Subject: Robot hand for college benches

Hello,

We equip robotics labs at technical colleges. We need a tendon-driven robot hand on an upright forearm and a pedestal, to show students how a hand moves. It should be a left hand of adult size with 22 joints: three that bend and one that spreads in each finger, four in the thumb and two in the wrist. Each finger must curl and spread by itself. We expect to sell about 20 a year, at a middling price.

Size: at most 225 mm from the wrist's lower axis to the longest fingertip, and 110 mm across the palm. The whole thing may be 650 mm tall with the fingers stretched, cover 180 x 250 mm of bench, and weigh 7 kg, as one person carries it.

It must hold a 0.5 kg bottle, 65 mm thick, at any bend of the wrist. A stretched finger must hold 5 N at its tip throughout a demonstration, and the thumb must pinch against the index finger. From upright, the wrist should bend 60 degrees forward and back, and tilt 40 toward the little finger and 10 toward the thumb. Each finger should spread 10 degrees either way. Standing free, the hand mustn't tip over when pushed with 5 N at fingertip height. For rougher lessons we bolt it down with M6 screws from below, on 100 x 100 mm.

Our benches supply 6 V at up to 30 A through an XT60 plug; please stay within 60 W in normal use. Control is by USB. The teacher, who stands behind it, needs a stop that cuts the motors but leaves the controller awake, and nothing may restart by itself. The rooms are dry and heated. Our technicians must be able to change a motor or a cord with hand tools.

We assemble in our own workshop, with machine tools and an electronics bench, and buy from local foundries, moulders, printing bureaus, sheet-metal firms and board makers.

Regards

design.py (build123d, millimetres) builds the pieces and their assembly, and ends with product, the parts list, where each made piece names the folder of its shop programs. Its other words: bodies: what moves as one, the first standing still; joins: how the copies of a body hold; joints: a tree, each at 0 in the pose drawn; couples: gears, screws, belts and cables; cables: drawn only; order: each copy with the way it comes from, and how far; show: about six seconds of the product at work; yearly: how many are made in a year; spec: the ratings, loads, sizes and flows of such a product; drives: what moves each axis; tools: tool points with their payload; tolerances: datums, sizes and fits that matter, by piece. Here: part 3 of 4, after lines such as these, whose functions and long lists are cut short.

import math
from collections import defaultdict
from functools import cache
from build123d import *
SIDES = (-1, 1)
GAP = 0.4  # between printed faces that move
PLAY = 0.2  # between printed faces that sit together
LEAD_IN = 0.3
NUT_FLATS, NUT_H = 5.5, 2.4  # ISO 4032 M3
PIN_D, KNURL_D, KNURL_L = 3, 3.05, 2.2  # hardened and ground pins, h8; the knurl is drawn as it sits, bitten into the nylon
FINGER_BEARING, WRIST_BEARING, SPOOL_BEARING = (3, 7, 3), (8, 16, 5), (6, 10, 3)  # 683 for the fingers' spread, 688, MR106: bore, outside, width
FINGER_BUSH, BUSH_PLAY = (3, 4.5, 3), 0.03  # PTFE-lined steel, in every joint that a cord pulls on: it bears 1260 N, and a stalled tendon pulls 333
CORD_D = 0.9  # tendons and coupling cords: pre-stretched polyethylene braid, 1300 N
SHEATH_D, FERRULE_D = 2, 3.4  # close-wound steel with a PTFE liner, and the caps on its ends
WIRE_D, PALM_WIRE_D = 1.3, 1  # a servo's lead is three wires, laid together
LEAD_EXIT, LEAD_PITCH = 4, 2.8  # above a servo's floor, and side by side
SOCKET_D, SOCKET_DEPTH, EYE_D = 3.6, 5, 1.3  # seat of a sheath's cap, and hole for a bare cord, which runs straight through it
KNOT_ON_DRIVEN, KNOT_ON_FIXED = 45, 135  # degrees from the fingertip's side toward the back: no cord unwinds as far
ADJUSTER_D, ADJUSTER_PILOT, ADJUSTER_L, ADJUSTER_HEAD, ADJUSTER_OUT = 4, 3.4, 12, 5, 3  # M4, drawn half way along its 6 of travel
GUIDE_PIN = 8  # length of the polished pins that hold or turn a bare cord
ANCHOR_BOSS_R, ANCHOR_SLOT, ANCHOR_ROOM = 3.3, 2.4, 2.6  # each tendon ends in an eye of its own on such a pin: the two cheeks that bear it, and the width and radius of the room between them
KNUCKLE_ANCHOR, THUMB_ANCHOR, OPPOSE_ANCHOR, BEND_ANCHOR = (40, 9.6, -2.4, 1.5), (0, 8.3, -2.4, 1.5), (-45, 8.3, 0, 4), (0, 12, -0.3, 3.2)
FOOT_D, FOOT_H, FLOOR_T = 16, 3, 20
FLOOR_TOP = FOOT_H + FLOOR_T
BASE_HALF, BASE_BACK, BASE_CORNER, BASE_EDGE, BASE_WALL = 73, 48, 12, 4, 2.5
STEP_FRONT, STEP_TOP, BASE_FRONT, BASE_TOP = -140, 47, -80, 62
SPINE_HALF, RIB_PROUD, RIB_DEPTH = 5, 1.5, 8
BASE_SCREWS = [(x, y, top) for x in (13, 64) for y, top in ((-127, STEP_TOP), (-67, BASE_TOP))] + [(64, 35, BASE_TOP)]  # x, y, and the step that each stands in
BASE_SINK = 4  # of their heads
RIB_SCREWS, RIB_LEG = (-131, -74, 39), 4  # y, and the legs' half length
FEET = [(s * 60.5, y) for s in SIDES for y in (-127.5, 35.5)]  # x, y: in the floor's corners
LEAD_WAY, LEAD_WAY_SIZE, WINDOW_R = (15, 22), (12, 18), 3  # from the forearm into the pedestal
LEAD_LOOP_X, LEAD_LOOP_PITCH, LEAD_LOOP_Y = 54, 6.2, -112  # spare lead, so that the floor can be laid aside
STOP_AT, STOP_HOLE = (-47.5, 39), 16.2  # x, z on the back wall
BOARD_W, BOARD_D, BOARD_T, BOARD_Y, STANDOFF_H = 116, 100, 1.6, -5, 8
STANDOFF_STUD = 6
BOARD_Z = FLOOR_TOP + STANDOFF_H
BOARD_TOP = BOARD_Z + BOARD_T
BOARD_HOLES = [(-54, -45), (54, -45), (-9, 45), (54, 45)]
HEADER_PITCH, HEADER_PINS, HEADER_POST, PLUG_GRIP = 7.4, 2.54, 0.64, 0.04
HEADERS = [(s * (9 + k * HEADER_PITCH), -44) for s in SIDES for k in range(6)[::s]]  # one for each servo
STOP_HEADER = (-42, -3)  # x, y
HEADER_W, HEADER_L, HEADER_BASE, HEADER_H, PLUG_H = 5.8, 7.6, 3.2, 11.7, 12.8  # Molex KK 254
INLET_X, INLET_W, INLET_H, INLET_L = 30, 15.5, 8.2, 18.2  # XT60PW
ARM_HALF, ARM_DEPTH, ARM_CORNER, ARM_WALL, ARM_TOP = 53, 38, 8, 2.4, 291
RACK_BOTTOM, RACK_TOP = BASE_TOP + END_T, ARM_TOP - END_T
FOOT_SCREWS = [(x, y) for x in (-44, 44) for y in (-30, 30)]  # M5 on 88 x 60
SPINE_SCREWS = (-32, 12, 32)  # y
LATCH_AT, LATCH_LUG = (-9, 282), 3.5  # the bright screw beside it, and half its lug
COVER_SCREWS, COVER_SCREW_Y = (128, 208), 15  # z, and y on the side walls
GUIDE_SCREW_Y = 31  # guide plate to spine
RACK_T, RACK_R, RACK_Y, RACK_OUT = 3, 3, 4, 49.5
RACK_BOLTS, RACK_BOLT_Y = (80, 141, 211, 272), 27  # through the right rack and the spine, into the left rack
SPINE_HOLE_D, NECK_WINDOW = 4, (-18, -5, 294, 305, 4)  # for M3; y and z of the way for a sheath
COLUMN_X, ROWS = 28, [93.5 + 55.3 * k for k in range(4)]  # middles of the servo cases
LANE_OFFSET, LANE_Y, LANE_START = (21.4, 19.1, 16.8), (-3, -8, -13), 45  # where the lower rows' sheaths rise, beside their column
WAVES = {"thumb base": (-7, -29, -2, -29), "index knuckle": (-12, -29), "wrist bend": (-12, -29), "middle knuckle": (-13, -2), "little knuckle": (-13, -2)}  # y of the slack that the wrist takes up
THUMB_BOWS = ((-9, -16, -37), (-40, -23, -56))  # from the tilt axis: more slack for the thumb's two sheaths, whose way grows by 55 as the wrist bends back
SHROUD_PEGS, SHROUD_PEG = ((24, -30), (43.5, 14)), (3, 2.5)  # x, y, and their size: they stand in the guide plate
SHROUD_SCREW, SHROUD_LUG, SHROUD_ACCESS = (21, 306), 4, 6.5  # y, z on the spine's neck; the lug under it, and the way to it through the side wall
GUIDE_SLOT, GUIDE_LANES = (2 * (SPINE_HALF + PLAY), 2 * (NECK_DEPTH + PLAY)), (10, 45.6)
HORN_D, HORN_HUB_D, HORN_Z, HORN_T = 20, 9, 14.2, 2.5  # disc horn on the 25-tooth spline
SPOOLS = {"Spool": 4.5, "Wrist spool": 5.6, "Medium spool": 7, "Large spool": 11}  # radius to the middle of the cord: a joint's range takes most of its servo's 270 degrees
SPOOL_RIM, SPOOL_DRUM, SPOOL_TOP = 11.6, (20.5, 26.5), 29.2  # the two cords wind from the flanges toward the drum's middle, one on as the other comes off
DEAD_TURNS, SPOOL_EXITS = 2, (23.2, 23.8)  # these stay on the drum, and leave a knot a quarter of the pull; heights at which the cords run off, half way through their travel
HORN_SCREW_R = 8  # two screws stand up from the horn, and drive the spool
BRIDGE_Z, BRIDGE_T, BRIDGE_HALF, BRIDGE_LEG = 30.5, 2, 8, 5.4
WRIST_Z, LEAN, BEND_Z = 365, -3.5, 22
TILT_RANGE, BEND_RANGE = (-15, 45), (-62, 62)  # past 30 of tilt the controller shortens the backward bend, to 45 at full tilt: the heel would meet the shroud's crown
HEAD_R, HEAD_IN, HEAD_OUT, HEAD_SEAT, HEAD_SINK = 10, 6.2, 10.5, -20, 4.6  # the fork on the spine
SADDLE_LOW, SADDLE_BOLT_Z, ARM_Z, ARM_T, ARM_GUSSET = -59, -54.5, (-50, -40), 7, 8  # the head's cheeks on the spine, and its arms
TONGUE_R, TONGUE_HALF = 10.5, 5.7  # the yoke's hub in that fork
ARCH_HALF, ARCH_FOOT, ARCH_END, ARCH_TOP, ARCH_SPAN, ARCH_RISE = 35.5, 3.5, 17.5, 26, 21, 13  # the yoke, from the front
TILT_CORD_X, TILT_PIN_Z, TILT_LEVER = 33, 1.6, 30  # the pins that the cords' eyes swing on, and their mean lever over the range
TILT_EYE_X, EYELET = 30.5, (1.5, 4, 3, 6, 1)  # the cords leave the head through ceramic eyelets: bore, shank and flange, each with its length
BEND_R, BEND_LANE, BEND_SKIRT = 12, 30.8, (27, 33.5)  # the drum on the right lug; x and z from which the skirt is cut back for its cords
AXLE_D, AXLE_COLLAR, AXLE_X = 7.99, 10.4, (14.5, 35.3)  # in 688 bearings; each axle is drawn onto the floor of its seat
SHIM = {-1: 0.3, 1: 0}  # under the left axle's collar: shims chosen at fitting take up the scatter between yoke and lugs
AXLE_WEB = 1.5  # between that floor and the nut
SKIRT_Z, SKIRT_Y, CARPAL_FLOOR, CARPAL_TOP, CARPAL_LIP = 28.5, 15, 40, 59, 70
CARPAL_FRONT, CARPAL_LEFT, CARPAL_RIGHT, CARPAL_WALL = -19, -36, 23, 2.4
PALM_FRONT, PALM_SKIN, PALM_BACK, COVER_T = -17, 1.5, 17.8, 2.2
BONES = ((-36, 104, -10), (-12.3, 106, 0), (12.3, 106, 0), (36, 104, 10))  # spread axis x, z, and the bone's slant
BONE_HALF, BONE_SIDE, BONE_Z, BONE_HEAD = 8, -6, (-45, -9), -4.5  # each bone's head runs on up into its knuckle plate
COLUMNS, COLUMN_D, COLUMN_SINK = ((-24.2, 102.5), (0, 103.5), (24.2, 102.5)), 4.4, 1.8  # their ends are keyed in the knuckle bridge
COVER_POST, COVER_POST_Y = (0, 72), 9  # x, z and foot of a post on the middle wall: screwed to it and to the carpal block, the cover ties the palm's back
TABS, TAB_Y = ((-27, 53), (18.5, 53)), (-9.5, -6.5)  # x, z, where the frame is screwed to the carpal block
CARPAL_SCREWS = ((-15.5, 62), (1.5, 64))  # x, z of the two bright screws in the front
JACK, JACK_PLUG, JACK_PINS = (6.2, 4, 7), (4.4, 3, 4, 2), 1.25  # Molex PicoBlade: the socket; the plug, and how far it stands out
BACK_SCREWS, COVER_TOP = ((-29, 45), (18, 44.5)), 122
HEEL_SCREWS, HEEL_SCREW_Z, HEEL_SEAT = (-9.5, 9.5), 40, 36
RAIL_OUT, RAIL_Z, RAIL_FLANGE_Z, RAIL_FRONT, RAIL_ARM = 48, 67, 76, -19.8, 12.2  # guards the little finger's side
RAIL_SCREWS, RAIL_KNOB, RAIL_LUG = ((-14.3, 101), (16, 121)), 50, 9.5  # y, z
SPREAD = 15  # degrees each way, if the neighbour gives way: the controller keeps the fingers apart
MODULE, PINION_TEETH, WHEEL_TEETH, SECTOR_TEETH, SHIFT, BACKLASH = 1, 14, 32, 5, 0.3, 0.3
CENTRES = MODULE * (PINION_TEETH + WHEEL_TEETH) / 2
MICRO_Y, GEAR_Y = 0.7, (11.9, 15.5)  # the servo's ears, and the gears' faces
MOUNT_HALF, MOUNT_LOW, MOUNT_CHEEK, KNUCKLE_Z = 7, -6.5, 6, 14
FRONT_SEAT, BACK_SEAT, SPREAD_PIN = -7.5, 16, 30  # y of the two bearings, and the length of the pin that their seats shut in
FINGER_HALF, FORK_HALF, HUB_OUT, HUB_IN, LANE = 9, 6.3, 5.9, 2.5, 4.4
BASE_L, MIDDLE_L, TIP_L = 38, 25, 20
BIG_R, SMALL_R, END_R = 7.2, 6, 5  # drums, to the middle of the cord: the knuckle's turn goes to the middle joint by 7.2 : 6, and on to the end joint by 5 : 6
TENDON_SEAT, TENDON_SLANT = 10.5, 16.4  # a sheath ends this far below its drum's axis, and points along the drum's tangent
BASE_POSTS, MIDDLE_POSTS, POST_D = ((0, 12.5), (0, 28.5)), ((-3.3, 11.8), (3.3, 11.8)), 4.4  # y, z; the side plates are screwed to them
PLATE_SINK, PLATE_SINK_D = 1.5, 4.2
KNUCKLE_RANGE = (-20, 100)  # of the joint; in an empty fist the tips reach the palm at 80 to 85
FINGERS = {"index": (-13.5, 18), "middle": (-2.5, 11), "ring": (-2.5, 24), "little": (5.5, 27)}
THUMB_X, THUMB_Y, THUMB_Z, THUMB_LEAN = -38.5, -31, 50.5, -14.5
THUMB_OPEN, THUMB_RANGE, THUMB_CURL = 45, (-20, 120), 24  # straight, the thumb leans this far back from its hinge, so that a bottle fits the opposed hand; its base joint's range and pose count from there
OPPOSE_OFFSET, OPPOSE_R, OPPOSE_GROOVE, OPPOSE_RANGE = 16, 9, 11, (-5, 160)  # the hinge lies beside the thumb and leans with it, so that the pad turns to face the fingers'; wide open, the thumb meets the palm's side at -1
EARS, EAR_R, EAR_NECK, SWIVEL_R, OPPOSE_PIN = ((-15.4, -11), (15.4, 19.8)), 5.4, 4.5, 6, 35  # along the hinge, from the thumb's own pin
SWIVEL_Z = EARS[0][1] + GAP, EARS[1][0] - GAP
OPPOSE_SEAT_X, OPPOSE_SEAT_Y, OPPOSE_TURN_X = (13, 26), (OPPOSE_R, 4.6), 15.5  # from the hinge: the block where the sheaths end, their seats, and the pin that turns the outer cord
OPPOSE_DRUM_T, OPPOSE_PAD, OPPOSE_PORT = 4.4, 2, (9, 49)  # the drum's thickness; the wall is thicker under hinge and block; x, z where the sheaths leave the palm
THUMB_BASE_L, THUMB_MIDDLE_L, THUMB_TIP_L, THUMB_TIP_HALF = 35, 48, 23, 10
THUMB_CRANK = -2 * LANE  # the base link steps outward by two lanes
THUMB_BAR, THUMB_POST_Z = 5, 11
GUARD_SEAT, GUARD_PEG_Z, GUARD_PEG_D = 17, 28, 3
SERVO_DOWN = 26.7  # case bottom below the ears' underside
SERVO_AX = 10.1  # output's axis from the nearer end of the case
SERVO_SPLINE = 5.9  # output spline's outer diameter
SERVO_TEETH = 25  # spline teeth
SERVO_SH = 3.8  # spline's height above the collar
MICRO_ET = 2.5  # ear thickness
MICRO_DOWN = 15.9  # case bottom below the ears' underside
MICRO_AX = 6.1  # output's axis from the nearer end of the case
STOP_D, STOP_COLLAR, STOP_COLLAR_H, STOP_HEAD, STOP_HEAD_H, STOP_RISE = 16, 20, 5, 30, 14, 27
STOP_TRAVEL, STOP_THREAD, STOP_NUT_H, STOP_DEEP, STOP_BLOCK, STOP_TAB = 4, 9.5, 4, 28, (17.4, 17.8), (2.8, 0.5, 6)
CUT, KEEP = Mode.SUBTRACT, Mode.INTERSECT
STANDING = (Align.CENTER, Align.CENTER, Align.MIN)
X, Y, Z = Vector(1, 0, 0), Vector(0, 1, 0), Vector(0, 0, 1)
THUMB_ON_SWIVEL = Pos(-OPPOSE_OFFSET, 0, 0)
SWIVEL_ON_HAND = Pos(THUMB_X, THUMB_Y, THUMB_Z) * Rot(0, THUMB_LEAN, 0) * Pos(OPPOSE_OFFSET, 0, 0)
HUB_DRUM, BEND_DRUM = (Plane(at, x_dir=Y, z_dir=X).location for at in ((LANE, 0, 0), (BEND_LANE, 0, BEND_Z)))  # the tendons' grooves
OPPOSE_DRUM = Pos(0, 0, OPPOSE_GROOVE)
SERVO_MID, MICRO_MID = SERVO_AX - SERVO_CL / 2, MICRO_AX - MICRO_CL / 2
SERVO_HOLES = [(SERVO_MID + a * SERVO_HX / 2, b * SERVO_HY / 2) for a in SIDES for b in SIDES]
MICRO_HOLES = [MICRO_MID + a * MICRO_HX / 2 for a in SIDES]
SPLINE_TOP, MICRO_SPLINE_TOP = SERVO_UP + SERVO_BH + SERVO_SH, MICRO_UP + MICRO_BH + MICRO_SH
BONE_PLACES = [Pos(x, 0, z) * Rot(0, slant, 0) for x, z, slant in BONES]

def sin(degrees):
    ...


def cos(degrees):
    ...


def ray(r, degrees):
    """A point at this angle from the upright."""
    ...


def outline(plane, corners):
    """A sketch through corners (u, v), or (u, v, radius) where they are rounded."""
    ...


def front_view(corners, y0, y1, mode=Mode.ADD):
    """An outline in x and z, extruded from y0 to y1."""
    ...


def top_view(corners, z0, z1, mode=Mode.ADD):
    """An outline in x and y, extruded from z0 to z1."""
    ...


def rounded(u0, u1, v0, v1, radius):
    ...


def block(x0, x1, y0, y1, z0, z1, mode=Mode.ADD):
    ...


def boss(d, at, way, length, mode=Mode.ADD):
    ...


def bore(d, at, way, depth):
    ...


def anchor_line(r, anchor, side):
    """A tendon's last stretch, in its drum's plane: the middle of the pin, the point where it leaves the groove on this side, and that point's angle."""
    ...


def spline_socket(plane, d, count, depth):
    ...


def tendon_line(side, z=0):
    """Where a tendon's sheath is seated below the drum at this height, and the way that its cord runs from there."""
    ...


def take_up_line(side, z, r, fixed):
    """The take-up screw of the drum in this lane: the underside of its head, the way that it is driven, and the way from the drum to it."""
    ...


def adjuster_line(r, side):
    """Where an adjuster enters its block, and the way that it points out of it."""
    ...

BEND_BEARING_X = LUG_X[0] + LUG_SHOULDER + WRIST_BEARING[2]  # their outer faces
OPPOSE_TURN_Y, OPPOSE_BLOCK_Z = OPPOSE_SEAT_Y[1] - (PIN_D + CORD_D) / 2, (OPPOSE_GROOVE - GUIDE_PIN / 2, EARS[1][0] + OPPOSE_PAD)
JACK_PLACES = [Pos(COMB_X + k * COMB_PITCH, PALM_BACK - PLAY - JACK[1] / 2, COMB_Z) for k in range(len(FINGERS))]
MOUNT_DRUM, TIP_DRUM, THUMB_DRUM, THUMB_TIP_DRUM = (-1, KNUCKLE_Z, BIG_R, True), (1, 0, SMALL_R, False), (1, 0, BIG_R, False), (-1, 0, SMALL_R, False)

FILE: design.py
def make_servo_horn():
    """Aluminium disc on the 25-tooth spline, tapped M2."""
    low = SPLINE_TOP - SERVO_SH + GAP
    with BuildPart() as horn:
        boss(HORN_D, (0, 0, HORN_Z), Z, HORN_T)
        boss(HORN_HUB_D, (0, 0, low), Z, HORN_Z - low)
        spline_socket(Plane.XY.offset(low), SERVO_SPLINE, SERVO_TEETH, SPLINE_TOP - low)
        bore(3.2, (0, 0, low), Z, 5)
        for s in SIDES:
            bore(2, (s * HORN_SCREW_R, 0, HORN_Z), Z, HORN_T)
    return horn.part


def make_stop_body():
    with BuildPart() as body:
        boss(STOP_COLLAR, (0, 0, 0), Z, STOP_COLLAR_H)
        fillet(body.edges().group_by(Axis.Z)[-1], 1.2)
        boss(STOP_D, (0, 0, 0), -Z, STOP_THREAD)
        bore(STOP_D - 2.6, (0, 0, STOP_COLLAR_H), -Z, STOP_TRAVEL + 1)
    return body.part


def make_stop_head():
    with BuildPart() as head:
        boss(STOP_HEAD, (0, 0, STOP_RISE), -Z, STOP_HEAD_H)
        fillet(head.edges().group_by(Axis.Z)[-1], STOP_HEAD_H / 2)
        boss(STOP_D - 2.9, (0, 0, STOP_COLLAR_H - 0.8), Z, STOP_RISE - STOP_COLLAR_H - 2)
    return head.part


def make_stop_nut():
    with BuildPart() as nut:
        with BuildSketch(Plane.XY.offset(-BASE_WALL)):
            Circle(STOP_COLLAR / 2)
            Circle(STOP_D / 2, mode=CUT)
            with PolarLocations(STOP_COLLAR / 2, 12):
                Circle(1, mode=CUT)
        extrude(amount=-STOP_NUT_H)
    return nut.part


def make_stop_contacts():
    with BuildPart() as contacts:
        top_view(rounded(-STOP_COLLAR / 2, STOP_COLLAR / 2, -STOP_COLLAR / 2, STOP_COLLAR / 2, 2), -STOP_THREAD - 6, -STOP_THREAD)
        with Locations((0, 0, -STOP_DEEP)):
            Box(*STOP_BLOCK, STOP_DEEP - STOP_THREAD - 6, align=STANDING)
        with Locations(*[(s * 4.4, 0, -STOP_DEEP - STOP_TAB[2] / 2) for s in SIDES]):
            Box(*STOP_TAB)
    return contacts.part


def make_power_inlet():
    """XT60PW; its mouth faces +y. Its solder pins, and the headers', are left off"""
    w = INLET_W / 2
    with BuildPart() as inlet:
        block(-w, w, -INLET_L, 0, 0, INLET_H)
        front_view([(1 - w, 1), (w - 3, 1), (w - 1, 3), (w - 1, INLET_H - 3), (w - 3, INLET_H - 1), (1 - w, INLET_H - 1)], -8, 0, CUT)
        for s in SIDES:
            boss(3.5, (s * 3.6, -8, INLET_H / 2), Y, 7)
    return inlet.part


def make_header():
    """Molex KK 254, three pins along y; the wall with its ramp keys and holds the plug."""
    with BuildPart() as header:
        Box(HEADER_W, HEADER_L, HEADER_BASE, align=STANDING)
        block(HEADER_W / 2 - 0.8, HEADER_W / 2, -HEADER_PINS, HEADER_PINS, 0, HEADER_H)
        with GridLocations(0, HEADER_PINS, 1, 3):
            Box(HEADER_POST, HEADER_POST, HEADER_H - 1, align=STANDING)
    return header.part


def make_plug():
    with BuildPart() as plug:
        block(-HEADER_W / 2, HEADER_W / 2 - 0.8, -HEADER_L / 2, HEADER_L / 2, HEADER_BASE, HEADER_BASE + PLUG_H)
        for s in SIDES:
            block(0, HEADER_W / 2, s * (HEADER_PINS + 0.1), s * HEADER_L / 2, HEADER_BASE, HEADER_BASE + PLUG_H)
        with GridLocations(0, HEADER_PINS, 1, 3):
            Box(HEADER_POST - PLUG_GRIP, HEADER_POST - PLUG_GRIP, HEADER_H, align=STANDING, mode=CUT)
    return plug.part


def make_jack():
    """Molex PicoBlade socket, on the end of an extension lead; its mouth is up."""
    with BuildPart() as jack:
        Box(*JACK, align=STANDING)
        with Locations((0, 0, JACK[2] + JACK_PLUG[3] - JACK_PLUG[2])):
            Box(JACK_PLUG[0] - PLUG_GRIP, JACK_PLUG[1] - PLUG_GRIP, JACK_PLUG[2], align=STANDING, mode=CUT)
    return jack.part


def make_jack_plug():
    with BuildPart() as plug:
        with Locations((0, 0, JACK[2] + JACK_PLUG[3] - JACK_PLUG[2])):
            Box(*JACK_PLUG[:3], align=STANDING)
        with Locations((0, 0, JACK[2] + JACK_PLUG[3] - 0.8)):
            Box(JACK[0] - 0.7, JACK_PLUG[1], 0.8, align=STANDING)
    return plug.part


def make_eyelet():
    """Polished alumina; its bore is a bell at the flange."""
    hole, shank, length, flange, thick = EYELET
    with BuildPart() as eyelet:
        revolve(outline(Plane.XZ, [(hole / 2, -length), (shank / 2, -length), (shank / 2, 0), (flange / 2, 0), (flange / 2, thick, 0.3), (hole / 2, thick, 1.8)]), Axis.Z)
    return eyelet.part


def make_ring(inside, outside, width):
    """A washer, or a bearing's ring."""
    with BuildPart() as ring:
        with BuildSketch():
            Circle(outside / 2)
            Circle(inside / 2, mode=CUT)
        extrude(amount=width)
    return ring.part


def make_finger_bush():
    """As it sits, pressed in; its seam is left off"""
    bore_d, outside, length = FINGER_BUSH
    with BuildPart() as bush:
        boss(outside, (0, 0, 0), Z, length)
        chamfer(bush.edges().filter_by(GeomType.CIRCLE), LEAD_IN / 2)
        bore(bore_d + BUSH_PLAY, (0, 0, 0), Z, length)
    return bush.part


def make_insert(d, length):
    with BuildPart() as insert:
        boss(d + 1, (0, 0, 0), -Z, length)
        bore(d, (0, 0, 0), -Z, length)
    return insert.part


def make_cord_adjuster():
    """A hollow screw whose head takes the sheath's cap. It forms its own thread in the nylon, which locks it."""
    with BuildPart() as adjuster:
        with BuildSketch():
            RegularPolygon(ADJUSTER_HEAD / 2, 6, major_radius=False)
        extrude(amount=ADJUSTER_HEAD)
        boss(ADJUSTER_D, (0, 0, 0), -Z, ADJUSTER_L)
        bore(SOCKET_D, (0, 0, 1), Z, ADJUSTER_HEAD)
        bore(EYE_D, (0, 0, 1), -Z, ADJUSTER_L + 1)
    return adjuster.part


def make_pin(length, knurled=False):
    with BuildPart() as pin:
        Cylinder(PIN_D / 2, length, align=STANDING)
        chamfer(pin.edges().filter_by(GeomType.CIRCLE), LEAD_IN)
        if knurled:
            with BuildSketch(Plane.XY.offset(LEAD_IN)):
                with PolarLocations(KNURL_D / 2 - 0.1, 10):
                    Rectangle(0.2, 0.2)
            extrude(amount=KNURL_L)
    return pin.part


def make_hexagon(d, flats, height):
    """A nut."""
    with BuildPart() as hexagon:
        with BuildSketch():
            RegularPolygon(flats / 2, 6, major_radius=False)
            Circle(d / 2, mode=CUT)
        extrude(amount=height)
    return hexagon.part


def make_standoff():
    with BuildPart() as standoff:
        with BuildSketch():
            RegularPolygon(NUT_FLATS / 2, 6, major_radius=False)
        extrude(amount=STANDOFF_H)
        boss(3, (0, 0, 0), -Z, STANDOFF_STUD)
        bore(3, (0, 0, STANDOFF_H), -Z, STANDOFF_STUD)
    return standoff.part


def make_foot():
    with BuildPart() as foot:
        with Locations((0, 0, -FOOT_H)):
            Cone(0.42 * FOOT_D, FOOT_D / 2, FOOT_H, align=STANDING)
    return foot.part


# Heads: diameter, height, key
HEADS = {("ISO4762", 2): (3.8, 2, 1.5), ("ISO4762", 3): (5.5, 3, 2.5), ("ISO4762", 4): (7, 4, 3), ("ISO4762", 5): (8.5, 5, 4),
         ("ISO7380", 3): (5.7, 1.65, 2), ("ISO7380", 5): (9.5, 2.75, 3), ("ISO7045", 2): (4, 1.6, 0), ("ISO10642", 3): (6.72, 1.86, 2),
         ("TAPPING", 2): (3.8, 1.66, 0), ("TAPPING", 2.2): (4.2, 1.83, 0), ("TAPPING", 2.9): (5.5, 2.41, 0)}


def make_screw(standard, d, length):
    head, height, key = HEADS[standard, d]
    point = 0.8 * d if standard == "TAPPING" else 0.12 * d
    shank = [(0, -length), (0.1 * d if standard == "TAPPING" else d / 2 - point, -length), (d / 2, point - length)]
    if standard == "ISO10642":
        top, crown = 0, [(d / 2, -height), (head / 2, 0)]
    else:
        top, crown = height, [(d / 2, 0), (head / 2, 0), (head / 2, height, 0.1 * d if standard == "ISO4762" else 0.75 * height)]
    with BuildPart() as screw:
        revolve(outline(Plane.XZ, [*shank, *crown, (0, top)]), Axis.Z)
        with BuildSketch(Plane.XY.offset(top)):
            if key:
                RegularPolygon(key / 2, 6, major_radius=False)
            else:
                Rectangle(0.55 * head, 0.14 * head)
                Rectangle(0.14 * head, 0.55 * head)
        extrude(amount=-0.6 * height, mode=CUT)
    return screw.part


# ---------------------------------------------------------------- the robot, in the order that it is put together

places, bodies = defaultdict(list), defaultdict(list, base=[])
joins, joints, couples, drives, cables = [], [], [], [], []


def spot(frame, *at):
    return (frame * Pos(*at)).position


def heading(frame, way):
    return spot(frame, way) - frame.position


def facing(frame, at, way):
    """The place of a screw, pin or bearing whose axis points that way."""
    return frame * Plane(at, z_dir=way).location


def lane(frame, x, z=0):
    return frame * Plane((x, 0, z), x_dir=Y, z_dir=X).location


def copy_of(piece, place, body):
    places[piece].append(place)
    bodies[body].append(f"{piece}-{len(places[piece])}")
    return bodies[body][-1]


def bring(steps, names, way=None, travel=40):
    steps.append({"put": names} if way is None else {"put": names, "from": list(way), "travel": travel})


def put(steps, piece, place, body, way=None, travel=40, join=None):
    name = copy_of(piece, place, body)
    bring(steps, [name], way, travel)
    if join:
        joins.append([name, *join])
    return name


def drive_in(steps, piece, frame, at, way, body, travel=30, join=None):
    """A screw, nut, washer or insert, along its own axis."""
    return put(steps, piece, facing(frame, at, way), body, heading(frame, way), travel, join)


def press_pin(steps, piece, frame, at, way, body, into):
    name = put(steps, piece, facing(frame, at, way), body, heading(frame, -way), 50)
    joins.extend([name, eye, "press"] for eye in into)


def press_bearing(steps, kind, frame, mouth, way, holder, outer_body, inner_body):
    place = facing(frame, mouth, way)
    rings = [copy_of(f"{kind} bearing outer ring", place, outer_body), copy_of(f"{kind} bearing inner ring", place, inner_body)]
    joins.append([rings[0], holder, "press"])
    bring(steps, rings, heading(frame, -way), 30)


def press_bush(steps, frame, mouth, way, holder, body):
    put(steps, "Finger bush", facing(frame, mouth, way), body, heading(frame, -way), 30, [holder, "press"])


def press_anchor(steps, drum, anchor, body, holder):
    angle, reach, _, end = anchor
    press_pin(steps, "Cord pin", drum, (*ray(reach, angle), end), -Z, body, [holder])


def group(steps, name, inner, way, travel):
    steps.append({"group": name, "steps": inner})
    bring(steps, [f"@{name}"], way, travel)


def hinge(name, on, moves, frame, axis, limits=None, posed=0):
    joints.append({"name": name, "type": "hinge", "on": on, "moves": moves, "at": list(frame.position), "axis": list(heading(frame, axis))})
    if limits:
        joints[-1]["range"] = [round(end - posed, 2) for end in limits]


WORLD = Location()
WRIST = Pos(0, 0, WRIST_Z)
HAND = WRIST * Rot(0, LEAN, 0)
SWIVEL = HAND * SWIVEL_ON_HAND
FLIP = Rot(0, 0, 180)
FOLLOW = BIG_R / SMALL_R  # a finger's middle joint against its knuckle; on the thumb the two drums change places
THUMB_FORK, THUMB_BENT = SWIVEL * THUMB_ON_SWIVEL, THUMB_CURL / FOLLOW
THUMB = [THUMB_FORK * Rot(THUMB_CURL - THUMB_OPEN, 0, 0)]
THUMB.append(THUMB[0] * Pos(THUMB_CRANK, 0, THUMB_BASE_L) * Rot(THUMB_BENT, 0, 0))

THUMB.append(THUMB[1] * Pos(0, 0, THUMB_MIDDLE_L) * Rot(THUMB_BENT, 0, 0))

# Forearm frame, on the pedestal's two shells. Screws that go into metal take a medium threadlocker.
order = []
spine = put(order, "Spine", WORLD, "base")
drive_in(order, "Insert M4", WRIST, (0, 0, HEAD_SEAT), Z, "base", join=[spine, "press"])  # all inserts are knurled and melted in
for y in SPINE_SCREWS:
    drive_in(order, "Insert M3", WORLD, (0, y, RACK_BOTTOM), -Z, "base", join=[spine, "press"])
for s in SIDES:
    drive_in(order, "Insert M3", WORLD, (s * SPINE_HALF, *SHROUD_SCREW), X * s, "base", join=[spine, "press"])
put(order, "Foot plate", Pos(0, 0, BASE_TOP), "base", -Z)
for y in SPINE_SCREWS:
    drive_in(order, "Spine screw", WORLD, (0, y, BASE_TOP), -Z, "base")
put(order, "Servo rack left", WORLD, "base", -X, 60)
put(order, "Servo rack right", WORLD, "base", X, 60)
for z in RACK_BOLTS:
    drive_in(order, "Rack bolt", WORLD, (SPINE_HALF + RACK_T, RACK_BOLT_Y, z), X, "base", 60)
STOP = Plane((STOP_AT[0], BASE_BACK, STOP_AT[1]), x_dir=X, z_dir=Y).location
for s, side in zip(SIDES, ("left", "right")):
    steps = []
    shell = put(steps, f"Pedestal shell {side}", WORLD, "base")
    for x, y in FOOT_SCREWS[2:]:
        drive_in(steps, "Insert M5", WORLD, (s * x, y, BASE_TOP), Z, "base", join=[shell, "press"])
    if s < 0:
        bring(steps, [copy_of("Stop button body", STOP, "base"), copy_of("Stop button head", STOP, "base")], Y)
        for piece in ("Stop button nut", "Stop button contacts"):
            steps.append({"put": [copy_of(piece, STOP, "base")], "path": [[0, -10, 0], [0, 0, -60]]})
    group(order, f"{side} shell", steps, -Z, 30)
    for x, y in FOOT_SCREWS[2:]:
        drive_in(order, "Foot screw", WORLD, (s * x, y, RACK_BOTTOM), Z, "base")

# Eight winches. Each: its column, its row, its spool, the drum or lever that its two cords pull, and the share of the pull that gets through their sheaths.
WINCHES = {"thumb base": (-1, 0, "Spool", BIG_R, 0.65), "index knuckle": (-1, 1, "Spool", BIG_R, 0.75), "middle knuckle": (-1, 2, "Spool", BIG_R, 0.75),
           "wrist tilt": (-1, 3, "Large spool", TILT_LEVER, 0.85), "thumb opposition": (1, 0, "Medium spool", OPPOSE_R, 0.7), "wrist bend": (1, 1, "Wrist spool", BEND_R, 0.8),
           "little knuckle": (1, 2, "Spool", BIG_R, 0.75), "ring knuckle": (1, 3, "Spool", BIG_R, 0.75)}
OFF_MIDDLE = {"thumb base": THUMB_CURL - sum(THUMB_RANGE) / 2, "thumb opposition": -sum(OPPOSE_RANGE) / 2, "wrist tilt": LEAN - sum(TILT_RANGE) / 2, "wrist bend": -sum(BEND_RANGE) / 2,
              **{f"{finger} knuckle": curl - sum(KNUCKLE_RANGE) / 2 for finger, (_, curl) in FINGERS.items()}}
SERVO_STALL, MICRO_STALL, GEAR_YIELD = 2, 0.18, 0.9  # N m; a third of stall may last
SERVO_PLACES, SPOOL_TURNS = {}, {}
for joint, (s, row, kind, lever, share) in WINCHES.items():
    place = SERVO_PLACES[joint] = Plane((s * COLUMN_X, RACK_Y, ROWS[row] + SERVO_MID), x_dir=-Z, z_dir=-Y).location
    ratio = lever / SPOOLS[kind]  # the tilt's lever is 33 upright and 25 at the far end, and is taken at its mean
    follows = -ratio if joint in ("wrist tilt", "thumb opposition") else ratio
    SPOOL_TURNS[joint] = OFF_MIDDLE[joint] * follows
    spool, turned = f"{joint} spool", place * Rot(0, 0, SPOOL_TURNS[joint])
    servo = [copy_of("Servo case", place, "base"), copy_of("Servo output", turned, spool)]
    bring(order, servo, -Y, 80)
    steps = []
    put(steps, "Servo horn", turned, spool)
    for t in SIDES:
        drive_in(steps, "Horn screw", turned, (t * HORN_SCREW_R, 0, HORN_Z), -Z, spool)
    group(order, f"{joint} horn", steps, -Y, 50)
    put(order, kind, turned, spool, -Y, 50)  # with its two cords knotted in
    drive_in(order, "Spool screw", place, (0, 0, BRIDGE_Z + SPOOL_BEARING[2]), Z, spool, 50)
    steps = []
    bracket = put(steps, f"{kind} bracket", place, "base")
    press_bearing(steps, "Spool", place, (0, 0, BRIDGE_Z), Z, bracket, "base", spool)
    for t in SIDES:
        mouth, out = adjuster_line(SPOOLS[kind], t)
        drive_in(steps, "Cord adjuster", place, mouth + out * ADJUSTER_OUT, out, "base")
    group(order, f"{joint} bracket", steps, -Y, 60)
    for x, y in SERVO_HOLES:
        drive_in(order, "Servo screw", place, (x, y, BRIDGE_Z + BRIDGE_T), Z, "base", 60)
    hinge(spool, "base", spool, place * Pos(0, 0, SPLINE_TOP), Z)
    couples.append({"follows": spool, "drive": joint, "ratio": round(follows, 3), "cable": True})
    stall = SERVO_STALL * ratio * share
    drives.append({"joint": joint, "by": servo, "rated": round(stall / 3, 2), "peak": round(stall, 2), "speed": 120 if "wrist" in joint else 180})

# Guide plate and wrist
put(order, "Guide plate", Pos(0, 0, RACK_TOP), "base", Z, 80)
for s in SIDES:
    drive_in(order, "Frame screw", WORLD, (0, s * GUIDE_SCREW_Y, ARM_TOP), Z, "base", 80)
steps = []
head = put(steps, "Wrist head", WRIST, "base")
for s in SIDES:
    drive_in(steps, "Eyelet", WRIST, (s * TILT_EYE_X, 0, ARM_Z[1]), Z, "base", join=[head, "glue"])
group(order, "wrist head", steps, Z, 60)
drive_in(order, "Head screw", WRIST, (0, 0, -TONGUE_R - 0.5 - HEAD_SINK), Z, "base", 50)
for s, piece in zip(SIDES, ("Saddle nut", "Saddle bolt")):
    put(order, piece, WRIST * Plane((s * HEAD_R, 0, SADDLE_BOLT_Z), x_dir=Y, z_dir=X).location, "base", X * s, 50)
steps = []
yoke = put(steps, "Wrist yoke", HAND, "yoke")
for s in SIDES:
    press_bearing(steps, "Wrist", HAND, (0, s * TONGUE_HALF, 0), Y * -s, yoke, "yoke", "base")
    put(steps, "Axle nut", HAND * Plane((s * (AXLE_X[0] + SHIM[s] - AXLE_WEB), 0, BEND_Z), x_dir=Z, z_dir=X * -s).location, "yoke", heading(HAND, Z), 20)
    press_pin(steps, "Cord pin", HAND, (s * TILT_CORD_X, -GUIDE_PIN / 2, TILT_PIN_Z), Y, "yoke", [yoke])
group(order, "yoke", steps, Z, 40)
drive_in(order, "Tilt axle", WRIST, (0, -HEAD_OUT, 0), -Y, "base", 60)
drive_in(order, "Axle washer", WRIST, (0, HEAD_OUT, 0), Y, "base")
drive_in(order, "Tilt axle screw", WRIST, (0, HEAD_OUT + 1, 0), Y, "base")
hinge("wrist tilt", "base", "yoke", WRIST, Y, TILT_RANGE, LEAN)
hinge("wrist bend", "yoke", "palm", HAND * Pos(0, 0, BEND_Z), X, BEND_RANGE)


def link(piece, frame, body, ends, anchor=None):
    """Begins a link: its hub's two bushes go in first, and the pin for its tendons."""
    steps = []
    name = put(steps, piece, frame, body)
    for x, way in zip(ends, (X, -X)):
        press_bush(steps, frame, (x, 0, 0), way, name, body)
    if anchor:
        press_anchor(steps, frame * HUB_DRUM, anchor, body, name)
    return steps, name


def add_plates(steps, pieces, frame, body, spots):
    names = []
    for s, piece in zip(SIDES, pieces):
        names.append(put(steps, piece, frame * FLIP if s < 0 else frame, body, heading(frame, X * s), 20))
        for y, z in spots:
            drive_in(steps, "Plate screw", frame, (s * (FINGER_HALF - PLATE_SINK), y, z), X * s, body, 20)
    return names


def add_pad(steps, frame, length, body, tip_name):
    put(steps, "Tip pad", frame * Pos(0, 0, length), body, heading(frame, (Z - Y).normalized()), 15, [tip_name, "glue"])


def add_take_up(steps, frame, drum, body):
    head, way, _ = take_up_line(*drum)
    drive_in(steps, "Take-up screw", frame, head, -way, body, 20)


def pin_link(digit, steps, joint, frame, parent, body, fork, limits, posed):
    group(digit, body, steps, heading(frame, Z), 30)
    press_pin(digit, "Joint pin", frame, (-FINGER_HALF, 0, 0), X, parent, fork)
    hinge(joint, parent, body, frame, X, limits, posed)


RIGHT_HUB, LEFT_HUB, FULL_HUB = (-HUB_IN, HUB_OUT), (-HUB_OUT, HUB_IN), (-HUB_OUT, HUB_OUT)

# Carpal block and thumb
hand = []
carpal = put(hand, "Carpal block", HAND, "palm")
for s in SIDES:
    press_bearing(hand, "Wrist", HAND, (s * BEND_BEARING_X, 0, BEND_Z), X * -s, carpal, "palm", "yoke")
press_anchor(hand, HAND * BEND_DRUM, BEND_ANCHOR, "palm", carpal)
press_pin(hand, "Cord pin", SWIVEL, (OPPOSE_TURN_X, OPPOSE_TURN_Y, OPPOSE_GROOVE + GUIDE_PIN / 2), -Z, "palm", [carpal])
hinge("thumb opposition", "palm", "thumb swivel", SWIVEL, Z, OPPOSE_RANGE)
thumb, followed = [], [end / FOLLOW for end in THUMB_RANGE]
swivel = put(thumb, "Thumb swivel", SWIVEL, "thumb swivel")
for z, way in zip(SWIVEL_Z, (Z, -Z)):
    press_bush(thumb, SWIVEL, (0, 0, z), way, swivel, "thumb swivel")
press_anchor(thumb, SWIVEL * OPPOSE_DRUM, OPPOSE_ANCHOR, "thumb swivel", swivel)
steps, thumb_base = link("Thumb base link", THUMB[0], "thumb base link", RIGHT_HUB, THUMB_ANCHOR)
pin_link(thumb, steps, "thumb base", THUMB[0], "thumb swivel", "thumb base link", [swivel], THUMB_RANGE, THUMB_CURL)
steps, thumb_middle = link("Thumb middle link", THUMB[1], "thumb middle link", RIGHT_HUB)
add_take_up(steps, THUMB[1], THUMB_DRUM, "thumb middle link")
pin_link(thumb, steps, "thumb middle joint", THUMB[1], "thumb base link", "thumb middle link", [thumb_base], followed, THUMB_BENT)
steps, thumb_tip = link("Thumb tip", THUMB[2], "thumb tip", FULL_HUB)
add_pad(steps, THUMB[2], THUMB_TIP_L, "thumb tip", thumb_tip)
add_take_up(steps, THUMB[2], THUMB_TIP_DRUM, "thumb tip")
pin_link(thumb, steps, "thumb end joint", THUMB[2], "thumb middle link", "thumb tip", [thumb_middle], followed, THUMB_BENT)
put(thumb, "Thumb guard", THUMB[1], "thumb middle link", heading(THUMB[1], -X), 20)
drive_in(thumb, "Guard screw", THUMB[1], (-GUARD_SEAT, 0, THUMB_POST_Z), -X, "thumb middle link")
couples += [{"follows": "thumb middle joint", "drive": "thumb base", "ratio": round(1 / FOLLOW, 4), "cable": True},
            {"follows": "thumb end joint", "drive": "thumb middle joint", "ratio": 1, "cable": True}]
group(hand, "thumb", thumb, -Y, 40)
press_pin(hand, "Swivel pin", SWIVEL, (0, 0, EARS[1][1] - PLAY / 2), -Z, "palm", [carpal])

# Palm and fingers
palm, FINGER_FRAMES, MICRO_PLACES = [], {}, {}
frame_name = put(palm, "Palm frame", HAND, "palm")
for (finger, (spread, curl)), bone, (_, _, slant) in zip(FINGERS.items(), BONE_PLACES, BONES):
    mount, base, middle, end, gear = (f"{finger} {part}" for part in ("mount", "base link", "middle link", "tip", "pinion"))
    at_mount = HAND * bone * Rot(0, spread - slant, 0)
    at_base = at_mount * Pos(0, 0, KNUCKLE_Z) * Rot(curl, 0, 0)
    at_middle = at_base * Pos(0, 0, BASE_L) * Rot(curl * FOLLOW, 0, 0)
    at_tip = at_middle * Pos(0, 0, MIDDLE_L) * Rot(curl, 0, 0)
    FINGER_FRAMES[finger] = at_mount, at_base, at_middle, at_tip
    gearing = WHEEL_TEETH / PINION_TEETH
    at_servo = MICRO_PLACES[finger] = HAND * bone * Plane((0, MICRO_Y, -CENTRES), x_dir=Z, z_dir=Y).location
    at_pinion = at_servo * Rot(0, 0, (slant - spread) * gearing)

    press_bearing(palm, "Finger", HAND * bone, (0, FRONT_SEAT, 0), -Y, frame_name, "palm", mount)
    servo = [copy_of("Micro servo case", at_servo, "palm"), copy_of("Micro servo output", at_pinion, gear)]
    bring(palm, servo, Y, 50)
    for x in MICRO_HOLES:
        drive_in(palm, "Palm screw", at_servo, (x, 0, MICRO_ET), Z, "palm")

    digit = []
    mount_name = put(digit, "Knuckle mount", at_mount, mount)
    add_take_up(digit, at_mount, MOUNT_DRUM, mount)
    press_pin(digit, "Spread pin", at_mount, (0, (FRONT_SEAT + BACK_SEAT + SPREAD_PIN) / 2, 0), -Y, mount, [mount_name])
    hinge(f"{finger} spread", "palm", mount, at_mount, Y, (slant - SPREAD, slant + SPREAD), spread)
    steps, _ = link("Finger base core", at_base, base, RIGHT_HUB, KNUCKLE_ANCHOR)
    base_plates = add_plates(steps, ("Finger base plate", "Finger drum plate"), at_base, base, BASE_POSTS)
    pin_link(digit, steps, f"{finger} knuckle", at_base, mount, base, [mount_name], KNUCKLE_RANGE, curl)
    steps, _ = link("Finger middle core", at_middle, middle, LEFT_HUB)
    middle_plates = add_plates(steps, ("Finger middle plate",) * 2, at_middle, middle, MIDDLE_POSTS)
    pin_link(digit, steps, f"{finger} middle joint", at_middle, base, middle, base_plates, [end_ * FOLLOW for end_ in KNUCKLE_RANGE], curl * FOLLOW)
    steps, tip_name = link("Fingertip", at_tip, end, FULL_HUB)
    add_pad(steps, at_tip, TIP_L, end, tip_name)
    add_take_up(steps, at_tip, TIP_DRUM, end)
    pin_link(digit, steps, f"{finger} end joint", at_tip, middle, end, middle_plates, KNUCKLE_RANGE, curl)
    group(palm, f"{finger} finger", digit, Y, 100)

    pinion = put(palm, "Spread pinion", at_pinion, gear, Y, 20)
    drive_in(palm, "Pinion screw", at_pinion, (0, 0, GEAR_Y[1] - MICRO_Y), Z, gear)
    hinge(gear, "palm", gear, at_servo * Pos(0, 0, MICRO_SPLINE_TOP), Z)
    couples += [{"follows": gear, "drive": f"{finger} spread", "ratio": round(-gearing, 4), "between": [pinion, mount_name]},
                {"follows": f"{finger} middle joint", "drive": f"{finger} knuckle", "ratio": FOLLOW, "cable": True},
                {"follows": f"{finger} end joint", "drive": f"{finger} middle joint", "ratio": round(END_R / SMALL_R, 4), "cable": True}]
    stall = MICRO_STALL * gearing * GEAR_YIELD
    drives.append({"joint": f"{finger} spread", "by": servo, "rated": round(stall / 3, 2), "peak": round(stall, 2), "speed": 180})
group(hand, "palm", palm, Y, 110)
for x, z in TABS:
    drive_in(hand, "Frame screw", HAND, (x, TAB_Y[1], z), Y, "palm", 50)
for x, z in CARPAL_SCREWS:
    drive_in(hand, "Bright screw", HAND, (x, CARPAL_FRONT, z), -Y, "palm")
steps = []
bridge = put(steps, "Knuckle bridge", HAND, "palm")
for finger, bone in zip(FINGERS, BONE_PLACES):
    press_bearing(steps, "Finger", HAND * bone, (0, BACK_SEAT, 0), Y, bridge, "palm", f"{finger} mount")
group(hand, "bridge", steps, Y, 30)
drive_in(hand, "Palm screw", HAND, (COLUMNS[1][0], PALM_BACK + COVER_T, COLUMNS[1][1]), Y, "palm")
group(order, "hand", hand, heading(HAND, Z), 40)
drive_in(order, "Shim", HAND, (-BEND_BEARING_X, 0, BEND_Z), -X, "yoke")
for s in SIDES:
    drive_in(order, "Bend axle", HAND, (s * (BEND_BEARING_X + SHIM[s]), 0, BEND_Z), X * s, "yoke")
    drive_in(order, "Bend axle screw", HAND, (s * (AXLE_X[1] + SHIM[s]), 0, BEND_Z), X * s, "yoke")

# Leads, sheaths and cords go in now, while palm, wrist and forearm are open. Then the palm is closed.
for finger, place in zip(FINGERS, JACK_PLACES):
    steps = []
    jack = put(steps, "Extension socket", HAND * place, "palm")
    put(steps, "Palm servo plug", HAND * place, "palm", heading(HAND, Z), 15, [jack, "press"])  # held by its friction lock
    group(order, f"{finger} connector", steps, Y, 30)
put(order, "Palm back cover", HAND, "palm", Y, 40)
for x, z in COLUMNS[::2]:
    drive_in(order, "Bridge screw", HAND, (x, PALM_BACK + 2 * COVER_T, z), Y, "palm")
for x, z in (*BACK_SCREWS, COVER_POST):
    drive_in(order, "Palm screw", HAND, (x, PALM_BACK + COVER_T, z), Y, "palm")
put(order, "Palm heel", HAND, "palm", heading(HAND, X), 40)
for y in HEEL_SCREWS:
    drive_in(order, "Heel screw", HAND, (HEEL_SEAT, y, HEEL_SCREW_Z), X, "palm")
put(order, "Palm rail", HAND, "palm", heading(HAND, X), 40)
for screw, x, (y, z) in zip(("Frame screw", "Long frame screw"), (RAIL_OUT, RAIL_KNOB), RAIL_SCREWS):
    drive_in(order, screw, HAND, (x, y, z), X, "palm")

# Floor and controller. The leads are plugged in while it lies beside the pedestal.
bottom = []
floor = put(bottom, "Floor plate", Pos(0, 0, FOOT_H), "base")
for x, y in FEET:
    put(bottom, "Rubber foot", Pos(x, y, FOOT_H), "base", -Z, 20, [floor, "glue"])
steps = []
rib = put(steps, "Pedestal rib", WORLD, "base")
for y in RIB_SCREWS:
    drive_in(steps, "Insert M3", WORLD, (0, y, FLOOR_TOP), -Z, "base", join=[rib, "press"])
for x, y in BOARD_HOLES:
    put(bottom, "Standoff", Pos(x, y + BOARD_Y, FLOOR_TOP), "base", Z, 70)
group(bottom, "rib", steps, Z, 80)
for y in RIB_SCREWS:
    drive_in(bottom, "Rib screw", WORLD, (0, y, FOOT_H), -Z, "base")
steps = []
board = put(steps, "Controller board", Pos(0, BOARD_Y, BOARD_Z), "base")
put(steps, "Power inlet", Pos(INLET_X, BOARD_Y + BOARD_D / 2, BOARD_TOP), "base", Z, 20, [board, "solder"])
SOCKETS = [Pos(x, y + BOARD_Y, BOARD_TOP) for x, y in (*HEADERS, STOP_HEADER)]
headers = [put(steps, "Header", place, "base", Z, 20, [board, "solder"]) for place in SOCKETS]
bottom += [{"group": "controller", "steps": steps}, {"put": ["@controller"], "path": [[0, 0, 3], [140, 0, 0]]}]
for x, y in BOARD_HOLES:
    drive_in(bottom, "Board screw", WORLD, (x, y + BOARD_Y, BOARD_TOP), Z, "base")
for place, header in zip(SOCKETS, headers):
    put(bottom, "Plug", place, "base", Z, 14, [header, "press"])  # held by its spring contacts and the header's ramp
group(order, "floor", bottom, -Z, 80)
for s in SIDES:
    for x, y, top in BASE_SCREWS:
        drive_in(order, "Pedestal screw" if top == BASE_TOP else "Step screw", WORLD, (s * x, y, top - BASE_SINK), Z, "base", 70)

# Shrouds and covers, once the cords are taut
for s, side in zip(SIDES, ("left", "right")):
    order.append({"put": [copy_of(f"Shroud {side}", WORLD, "base")], "path": [[0, 0, SHROUD_PEG[1] + 0.5], [s * 70, 0, 0]]})
    drive_in(order, "Cover screw", WORLD, (s * (SPINE_HALF + SHROUD_LUG), *SHROUD_SCREW), X * s, "base", 60)
    put(order, f"Forearm cover {side}", WORLD, "base", X * s, 70)
    for z in COVER_SCREWS:
        drive_in(order, "Cover screw", WORLD, (s * ARM_HALF, COVER_SCREW_Y, z), X * s, "base")
drive_in(order, "Bright screw", WORLD, (LATCH_AT[0], -ARM_DEPTH, LATCH_AT[1]), -Y, "base")


# ---------------------------------------------------------------- cords, sheaths and leads
# Coupling cords are tied and drawn taut on the loose digit, tendons once the hand is on its wrist; knots and spliced eyes aren't drawn

def via(body, frame, at, way=None):
    return body, spot(frame, Vector(at)), way and heading(frame, Vector(way))


def wrap(body, plane, r, start, end, rise=0, step=80):
    """Points round a drum, which rise by so much to end in this plane; angles count from its y toward its x."""
    count, turn = math.ceil(abs(end - start) / step), math.copysign(1, end - start)
    angles = [start + (end - start) * k / count for k in range(count + 1)]
    return [via(body, plane, (r * sin(a), r * cos(a), rise * (a - end) / (end - start)), (turn * cos(a), -turn * sin(a), math.degrees(rise / r) / abs(end - start))) for a in angles]


def aimed(points):
    """Points without a direction take the mean of the ways from the point before and to the point after."""
    return [(body, at, (way or (at - points[k - 1][1]).normalized() + (points[k + 1][1] - at).normalized()).normalized()) for k, (body, at, way) in enumerate(points)]


def lay(d, finish, points):
    cables.append({"d": d, "finish": finish, "through": [[body, [round(v, 2) for v in at], [round(v, 3) for v in way]] for body, at, way in aimed(points)]})


def coupling(parent, body, child, frame, x, length, radii, posed, screw):
    """Two crossed cords, from the drum on the link before to the drum on the link after; screw: the frame and the drum of their take-up screw."""
    slope, aside = math.degrees(math.asin(sum(radii) / length)), (EYE_D - CORD_D) / 2
    (head, way, out), on_fixed = take_up_line(*screw[1]), screw[1][3]
    for s in SIDES:
        start = KNOT_ON_FIXED + posed[0] - (360 if s < 0 else 0)
        fixed = wrap(parent, lane(frame, x + s * aside), radii[0], start, s * (90 - slope))
        driven = wrap(child, lane(frame, x + s * aside, length), radii[1], -s * (90 + slope), KNOT_ON_DRIVEN - posed[1])
        crossing = via(body, frame, (x + s * CORD_D / 2, 0, length * radii[0] / sum(radii)))
        points = [*fixed[:-1], (body, *fixed[-1][1:]), crossing, (body, *driven[0][1:]), *driven[1:]]
        if on_fixed == (s > 0):
            eye = head + way * CORD_D / 2 - out * (1 + CORD_D)
            points = [via(parent, screw[0], eye, -way - out), *points] if on_fixed else [*points, via(child, screw[0], eye, way + out)]
        lay(CORD_D, "white nylon", points)


def tendon(joint, t, sheath, beyond):
    """One of a winch's two cords (t = -1 is wound in when the spool turns forward), its sheath, and the sheath's two caps."""
    s, row, kind, *_ = WINCHES[joint]
    place, r = SERVO_PLACES[joint], SPOOLS[kind]
    mouth, out = adjuster_line(r, t)
    splay = math.degrees(math.asin(abs(out.Y)))
    wound = wrap(f"{joint} spool", place * Pos(0, 0, mouth.Z), r, 90 + t * (90 + 360 * DEAD_TURNS) - SPOOL_TURNS[joint], 90 - t * (90 - splay), mouth.Z - SPOOL_DRUM[t > 0] + t * CORD_D / 2)
    wound[-1] = ("base", *wound[-1][1:])
    rise = [via("base", place, mouth + out * (ADJUSTER_OUT + depth), out) for depth in (1.2, ADJUSTER_HEAD + 1)]
    if row < 3:
        x, waves, low = COLUMN_X + s * t * LANE_OFFSET[row], WAVES.get(joint, [LANE_Y[row]]), ROWS[row] + LANE_START
        rise += [via("base", WORLD, (s * x, y, low + (ARM_TOP - low) * k / len(waves)), Z) for k, y in enumerate(waves)]
        rise.append(via("base", WORLD, (s * min(max(x, GUIDE_LANES[0]), GUIDE_LANES[1]), LANE_Y[row], ARM_TOP), Z))
    lay(CORD_D, "white nylon", wound + rise + sheath + beyond)
    lay(SHEATH_D, "blackened steel", rise + sheath)
    for cap in (rise[:2], sheath[-2:]):
        lay(FERRULE_D, "blackened steel", cap)


def through_wrist(s, outer, y):
    """Past the wrist head's arm, up through the yoke's window, inside its boss, and into the carpal block."""
    return [via("base", WRIST, (s * (34 - 19 * outer), 1.2 * y - 17, -47), Z),  # a bow of slack, inside the shroud
            via("yoke", HAND, (s * (14.2 + 3 * outer), y, 1), (-s * 0.45, 0, 1)),
            via("yoke", HAND, (s * (6.6 + 2.5 * outer), y, 13.2), (-s * 0.55, 0, 1)),
            via("palm", HAND, (s * (5 + 2.8 * outer), y, CARPAL_FLOOR - 4), (s * 0.2, 0, 1))]


def into_socket(body, frame, t, z=0):
    """A tendon's sheath, from the mouth of its seat to the floor."""
    floor, up = tendon_line(t, z)
    return [via(body, frame, floor - up * depth, up) for depth in (SOCKET_DEPTH, 0.2)]


def to_anchor(parent, body, drum, r, anchor, side, start):
    """A tendon's end: from this angle round its drum, and on to its own eye on the pin."""
    pin, leaves, angle = anchor_line(r, anchor, side)
    pin += Z * (anchor[2] + side * ANCHOR_SLOT / 4)
    way, points = (pin - leaves).normalized(), wrap(body, drum, r, start, angle + 360 * round((start - side * 90 - angle) / 360), step=100)
    return [(parent, *points[0][1:]), *points[1:], via(body, drum, pin - way * (PIN_D + CORD_D) / 2, way)]


def onto_drum(parent, body, frame, anchor, t, posed):
    """A tendon's end on a knuckle's drum: t = -1 passes on the palm's side."""
    return to_anchor(parent, body, frame * HUB_DRUM, BIG_R, anchor, t, t * (90 + TENDON_SLANT) + posed)


for (finger, (_, curl)), bone, s, y in zip(FINGERS.items(), BONE_PLACES, (-1, -1, 1, 1), (-2, 2, -2, 2)):
    at_mount, at_base, at_middle, at_tip = FINGER_FRAMES[finger]
    mount, base, middle, end = (f"{finger} {part}" for part in ("mount", "base link", "middle link", "tip"))
    for t in SIDES:
        sheath = through_wrist(s, s == t, y) + [via("palm", HAND * bone, (7.3, t * 2.4, BONE_Z[0] + 1), Z), via("palm", HAND * bone, (7.3, t * 1.6, -17), Z), *into_socket(mount, at_mount, t, KNUCKLE_Z)]
        tendon(f"{finger} knuckle", t, sheath, onto_drum(mount, base, at_base, KNUCKLE_ANCHOR, t, curl))
    coupling(mount, base, middle, at_base, -LANE, BASE_L, (BIG_R, SMALL_R), (curl, curl * FOLLOW), (at_mount, MOUNT_DRUM))
    coupling(base, middle, end, at_middle, LANE, MIDDLE_L, (END_R, SMALL_R), (curl * FOLLOW, curl), (at_tip, TIP_DRUM))
coupling("thumb swivel", "thumb base link", "thumb middle link", THUMB[0], -LANE, THUMB_BASE_L, (SMALL_R, BIG_R), (THUMB_CURL, THUMB_BENT), (THUMB[1], THUMB_DRUM))
coupling("thumb base link", "thumb middle link", "thumb tip", THUMB[1], -LANE, THUMB_MIDDLE_L, (SMALL_R, SMALL_R), (THUMB_BENT, THUMB_BENT), (THUMB[2], THUMB_TIP_DRUM))

for t in SIDES:
    sheath = [via("base", WRIST, THUMB_BOWS[t > 0]), via("yoke", HAND, (-22 - 2.5 * t, -18 + 1.5 * t, -14), (-0.1, -0.15, 1)),
              *into_socket("thumb swivel", THUMB_FORK, t)]  # the thumb's sheaths hang free in front of the yoke
    tendon("thumb base", t, sheath, onto_drum("thumb swivel", "thumb base link", THUMB[0], THUMB_ANCHOR, t, THUMB_CURL - THUMB_OPEN))

    y, (port_x, port_z), groove_plane = OPPOSE_SEAT_Y[t > 0], OPPOSE_PORT, SWIVEL * OPPOSE_DRUM
    sheath = through_wrist(1, t > 0, -5.8) + [via("palm", HAND, (port_x + 2.3 + 1.2 * t, CARPAL_FRONT + 1.2, port_z), (0.1, -0.6, 0.8)), via("palm", HAND, (port_x + 2.3 + 1.2 * t, THUMB_Y + y - 0.5, 63), (-0.1, 0, 1)),
                                              *[via("palm", groove_plane, (OPPOSE_SEAT_X[1] - depth, y, 0), -X) for depth in (0, SOCKET_DEPTH - 0.2)]]
    leaves, turn = 0, []
    if t > 0:  # round the pin
        r = (PIN_D + CORD_D) / 2
        leaves = math.degrees(math.atan2(OPPOSE_TURN_X, OPPOSE_TURN_Y) + math.acos((OPPOSE_R + r) / math.hypot(OPPOSE_TURN_X, OPPOSE_TURN_Y)))
        turn = wrap("palm", groove_plane * Pos(OPPOSE_TURN_X, OPPOSE_TURN_Y, 0), r, 0, leaves - 180)
    tendon("thumb opposition", t, sheath, turn + to_anchor("palm", "thumb swivel", groove_plane, OPPOSE_R, OPPOSE_ANCHOR, -t, leaves))

    sheath = [via("base", WRIST, (COLUMN_X + 4 * t - 4, t * 11, -54)), *[via("yoke", HAND, (BEND_LANE, t * BEND_R, ARCH_FOOT + depth), Z) for depth in (0, SOCKET_DEPTH - 0.2)]]
    tendon("wrist bend", t, sheath, to_anchor("yoke", "palm", HAND * BEND_DRUM, BEND_R, BEND_ANCHOR, t, t * 90))

    x, pin = t * TILT_EYE_X, spot(HAND, t * TILT_CORD_X, 0, TILT_PIN_Z)
    crossing = [via("base", WORLD, (0, sum(NECK_WINDOW[:2]) / 2, sum(NECK_WINDOW[2:4]) / 2), (1, 0.25, 0.2))] * (t > 0)  # through the spine's neck
    sheath = [*crossing, *[via("base", WRIST, (x, 0, ARM_Z[0] + depth), Z) for depth in (0, SOCKET_DEPTH - 0.2)]]
    way = (pin - spot(WRIST, x, 0, ARM_Z[1])).normalized()
    tendon("wrist tilt", t, sheath, [via("base", WRIST, (x, 0, ARM_Z[1]), way), ("yoke", pin - way * (PIN_D + CORD_D) / 2, way)])


def lead_lane(s, k):
    """Where the k-th lead of a column runs down behind its rack."""
    return s * LEAD_WAY[0], LEAD_WAY[1] + (k - 2.5) * LEAD_PITCH


def three_wires(d, points, first=None, last=None):
    """A servo's ground, 6 V and pulse wires, laid together; first and last give each wire's own end in a plug."""
    points = aimed(points)
    for core, colour in enumerate(("black", "red", "white")):
        beside, before, wire = Y, points[0][2], []
        for body, at, way in points:
            beside, before = beside - (before + way) * beside.dot(way) / (1 + before.dot(way)), way  # the wires bend without twisting
            wire.append((body, at + (beside * cos(120 * core) + way.cross(beside) * sin(120 * core)) * d / math.sqrt(3), way))
        lay(d, f"{colour} rubber", ([first(core - 1)] if first else []) + wire + [last(core - 1)])


def lead(d, out, s, k, first=None):
    """Down into the pedestal, over the plugs, round a loop in the step, and back to its own plug."""
    socket, (x, y) = SOCKETS[k if s < 0 else 11 - k], lead_lane(s, k)
    enters = via("base", WORLD, (x, y, BASE_TOP), -Z) if k else via("base", WORLD, (x + 3.5 * s, y + 6, BASE_TOP + 1), (-s * 0.4, -0.3, -1))
    loop, spread = s * (LEAD_LOOP_X - k * LEAD_LOOP_PITCH), s * (21 - 2.6 * k)
    three_wires(d, [*out, enters, via("base", WORLD, (spread, 1, 47.5), -Y), via("base", WORLD, ((spread + 3 * loop) / 4, -56, 57.3), (s * 0.2, -1, 0)), via("base", WORLD, (loop, -80, 41), (0, -1, -0.3)),
                    via("base", WORLD, (loop, LEAD_LOOP_Y, 33), -Z), via("base", WORLD, (loop, LEAD_LOOP_Y + 8, 26), Y),
                    via("base", WORLD, (loop, -68, 28), (0, 1, 0.3)), via("base", socket, (0, -13, 14), Z), via("base", socket, (0, -7.3, 21), Y)],
                first, lambda core: via("base", socket, (0, core * HEADER_PINS, HEADER_BASE + PLUG_H), -Z))


for joint, (s, row, *_) in WINCHES.items():
    place, height = SERVO_PLACES[joint], LEAD_EXIT - SERVO_DOWN
    out = [via("base", place, (SERVO_AX - 1, 0, height), X)]
    if row:
        out += [via("base", place, (SERVO_AX + 6, -s * 6.5, height), (0.3, -s, 0)), via("base", WORLD, (*lead_lane(s, row), ROWS[row] - 40), -Z)]
    lead(WIRE_D, out, s, row)

for finger, bone, jack, s, k in zip(FINGERS, BONE_PLACES, JACK_PLACES, (-1, -1, 1, 1), (4, 5, 5, 4)):
    (x, y), lead_y, jack, top = lead_lane(s, k), MICRO_Y + LEAD_EXIT - MICRO_DOWN, HAND * jack, JACK[2] + JACK_PLUG[3]
    own = [via("palm", MICRO_PLACES[finger], (MICRO_AX - 1, 0, LEAD_EXIT - MICRO_DOWN), X), via("palm", HAND * bone, (4.7, lead_y, -12.5), X),
           via("palm", HAND * bone, (9.6, lead_y + 3, -17), (0, 0.8, -0.6)), via("palm", HAND * bone, (9.6, 6, -24), (0, 0.9, -0.4)), via("palm", HAND * bone, (7, 14.5, -33)), via("palm", jack, (0, 0, top + 6), -Z)]
    three_wires(PALM_WIRE_D, own, last=lambda core: via("palm", jack, (core * JACK_PINS, 0, top), -Z))
    out = [via("palm", jack, (0, -4.5, -5), (0, -1, -0.5))] + [(body, at, way and -way) for body, at, way in reversed(through_wrist(s, k == 4, 5.8))]  # its extension, which alone flexes in the wrist
    out[-1] = via("base", WRIST, (s * (23 if k == 5 else 37), 14, -45))  # slack for the wrist
    out += [via("base", WORLD, (x, 12 + LEAD_PITCH * (k - 4), ARM_TOP - 1), -Z), via("base", WORLD, (x, y, ROWS[3] - 20), -Z)]
    lead(PALM_WIRE_D, out, s, k, lambda core: via("palm", jack, (core * JACK_PINS, 0, 0), -Z))
for s, finish in zip(SIDES, ("red rubber", "black rubber")):
    lay(WIRE_D, finish, [via("base", STOP, (s * 4.4, 0, -STOP_DEEP - STOP_TAB[2]), -Z), via("base", WORLD, (s - 61, -10, 40), -Y), via("base", WORLD, (s - 62, -52, 42), -Y), via("base", WORLD, (-62, s - 59, 48), Z),
                         via("base", WORLD, (s - 60, -52, 55), Y), via("base", SOCKETS[-1], (-5, s * HEADER_PINS - 7, 22), (1, 1.5, 0)), via("base", SOCKETS[-1], (0, s * HEADER_PINS, HEADER_BASE + PLUG_H), -Z)])

# ---------------------------------------------------------------- parts list

SCREWS = {"Pedestal screw": ("ISO4762", 4, 45), "Step screw": ("ISO4762", 4, 30), "Foot screw": ("ISO4762", 5, 10), "Head screw": ("ISO4762", 4, 12),
          "Rack bolt": ("ISO4762", 3, 16), "Servo screw": ("ISO4762", 3, 40), "Bend axle screw": ("ISO4762", 3, 25), "Horn screw": ("ISO4762", 2, 6),
          "Board screw": ("ISO7380", 3, 6), "Cover screw": ("ISO7380", 3, 8), "Saddle bolt": ("ISO7380", 3, 20),
          "Spool screw": ("ISO7380", 3, 22), "Tilt axle screw": ("ISO7380", 5, 8), "Rib screw": ("ISO10642", 3, 25),
          "Spine screw": ("ISO10642", 3, 8), "Pinion screw": ("ISO7045", 2, 4), "Frame screw": ("TAPPING", 2.9, 9.5), "Bright screw": ("TAPPING", 2.9, 9.5),
          "Long frame screw": ("TAPPING", 2.9, 13), "Heel screw": ("TAPPING", 2.2, 9.5), "Guard screw": ("TAPPING", 2.2, 13), "Bridge screw": ("TAPPING", 2, 10),
          "Palm screw": ("TAPPING", 2, 8), "Plate screw": ("TAPPING", 2, 6)}
BLACK, ORANGE, GREY = "#141415 plastic", "#d9661a plastic", "#56595a plastic"
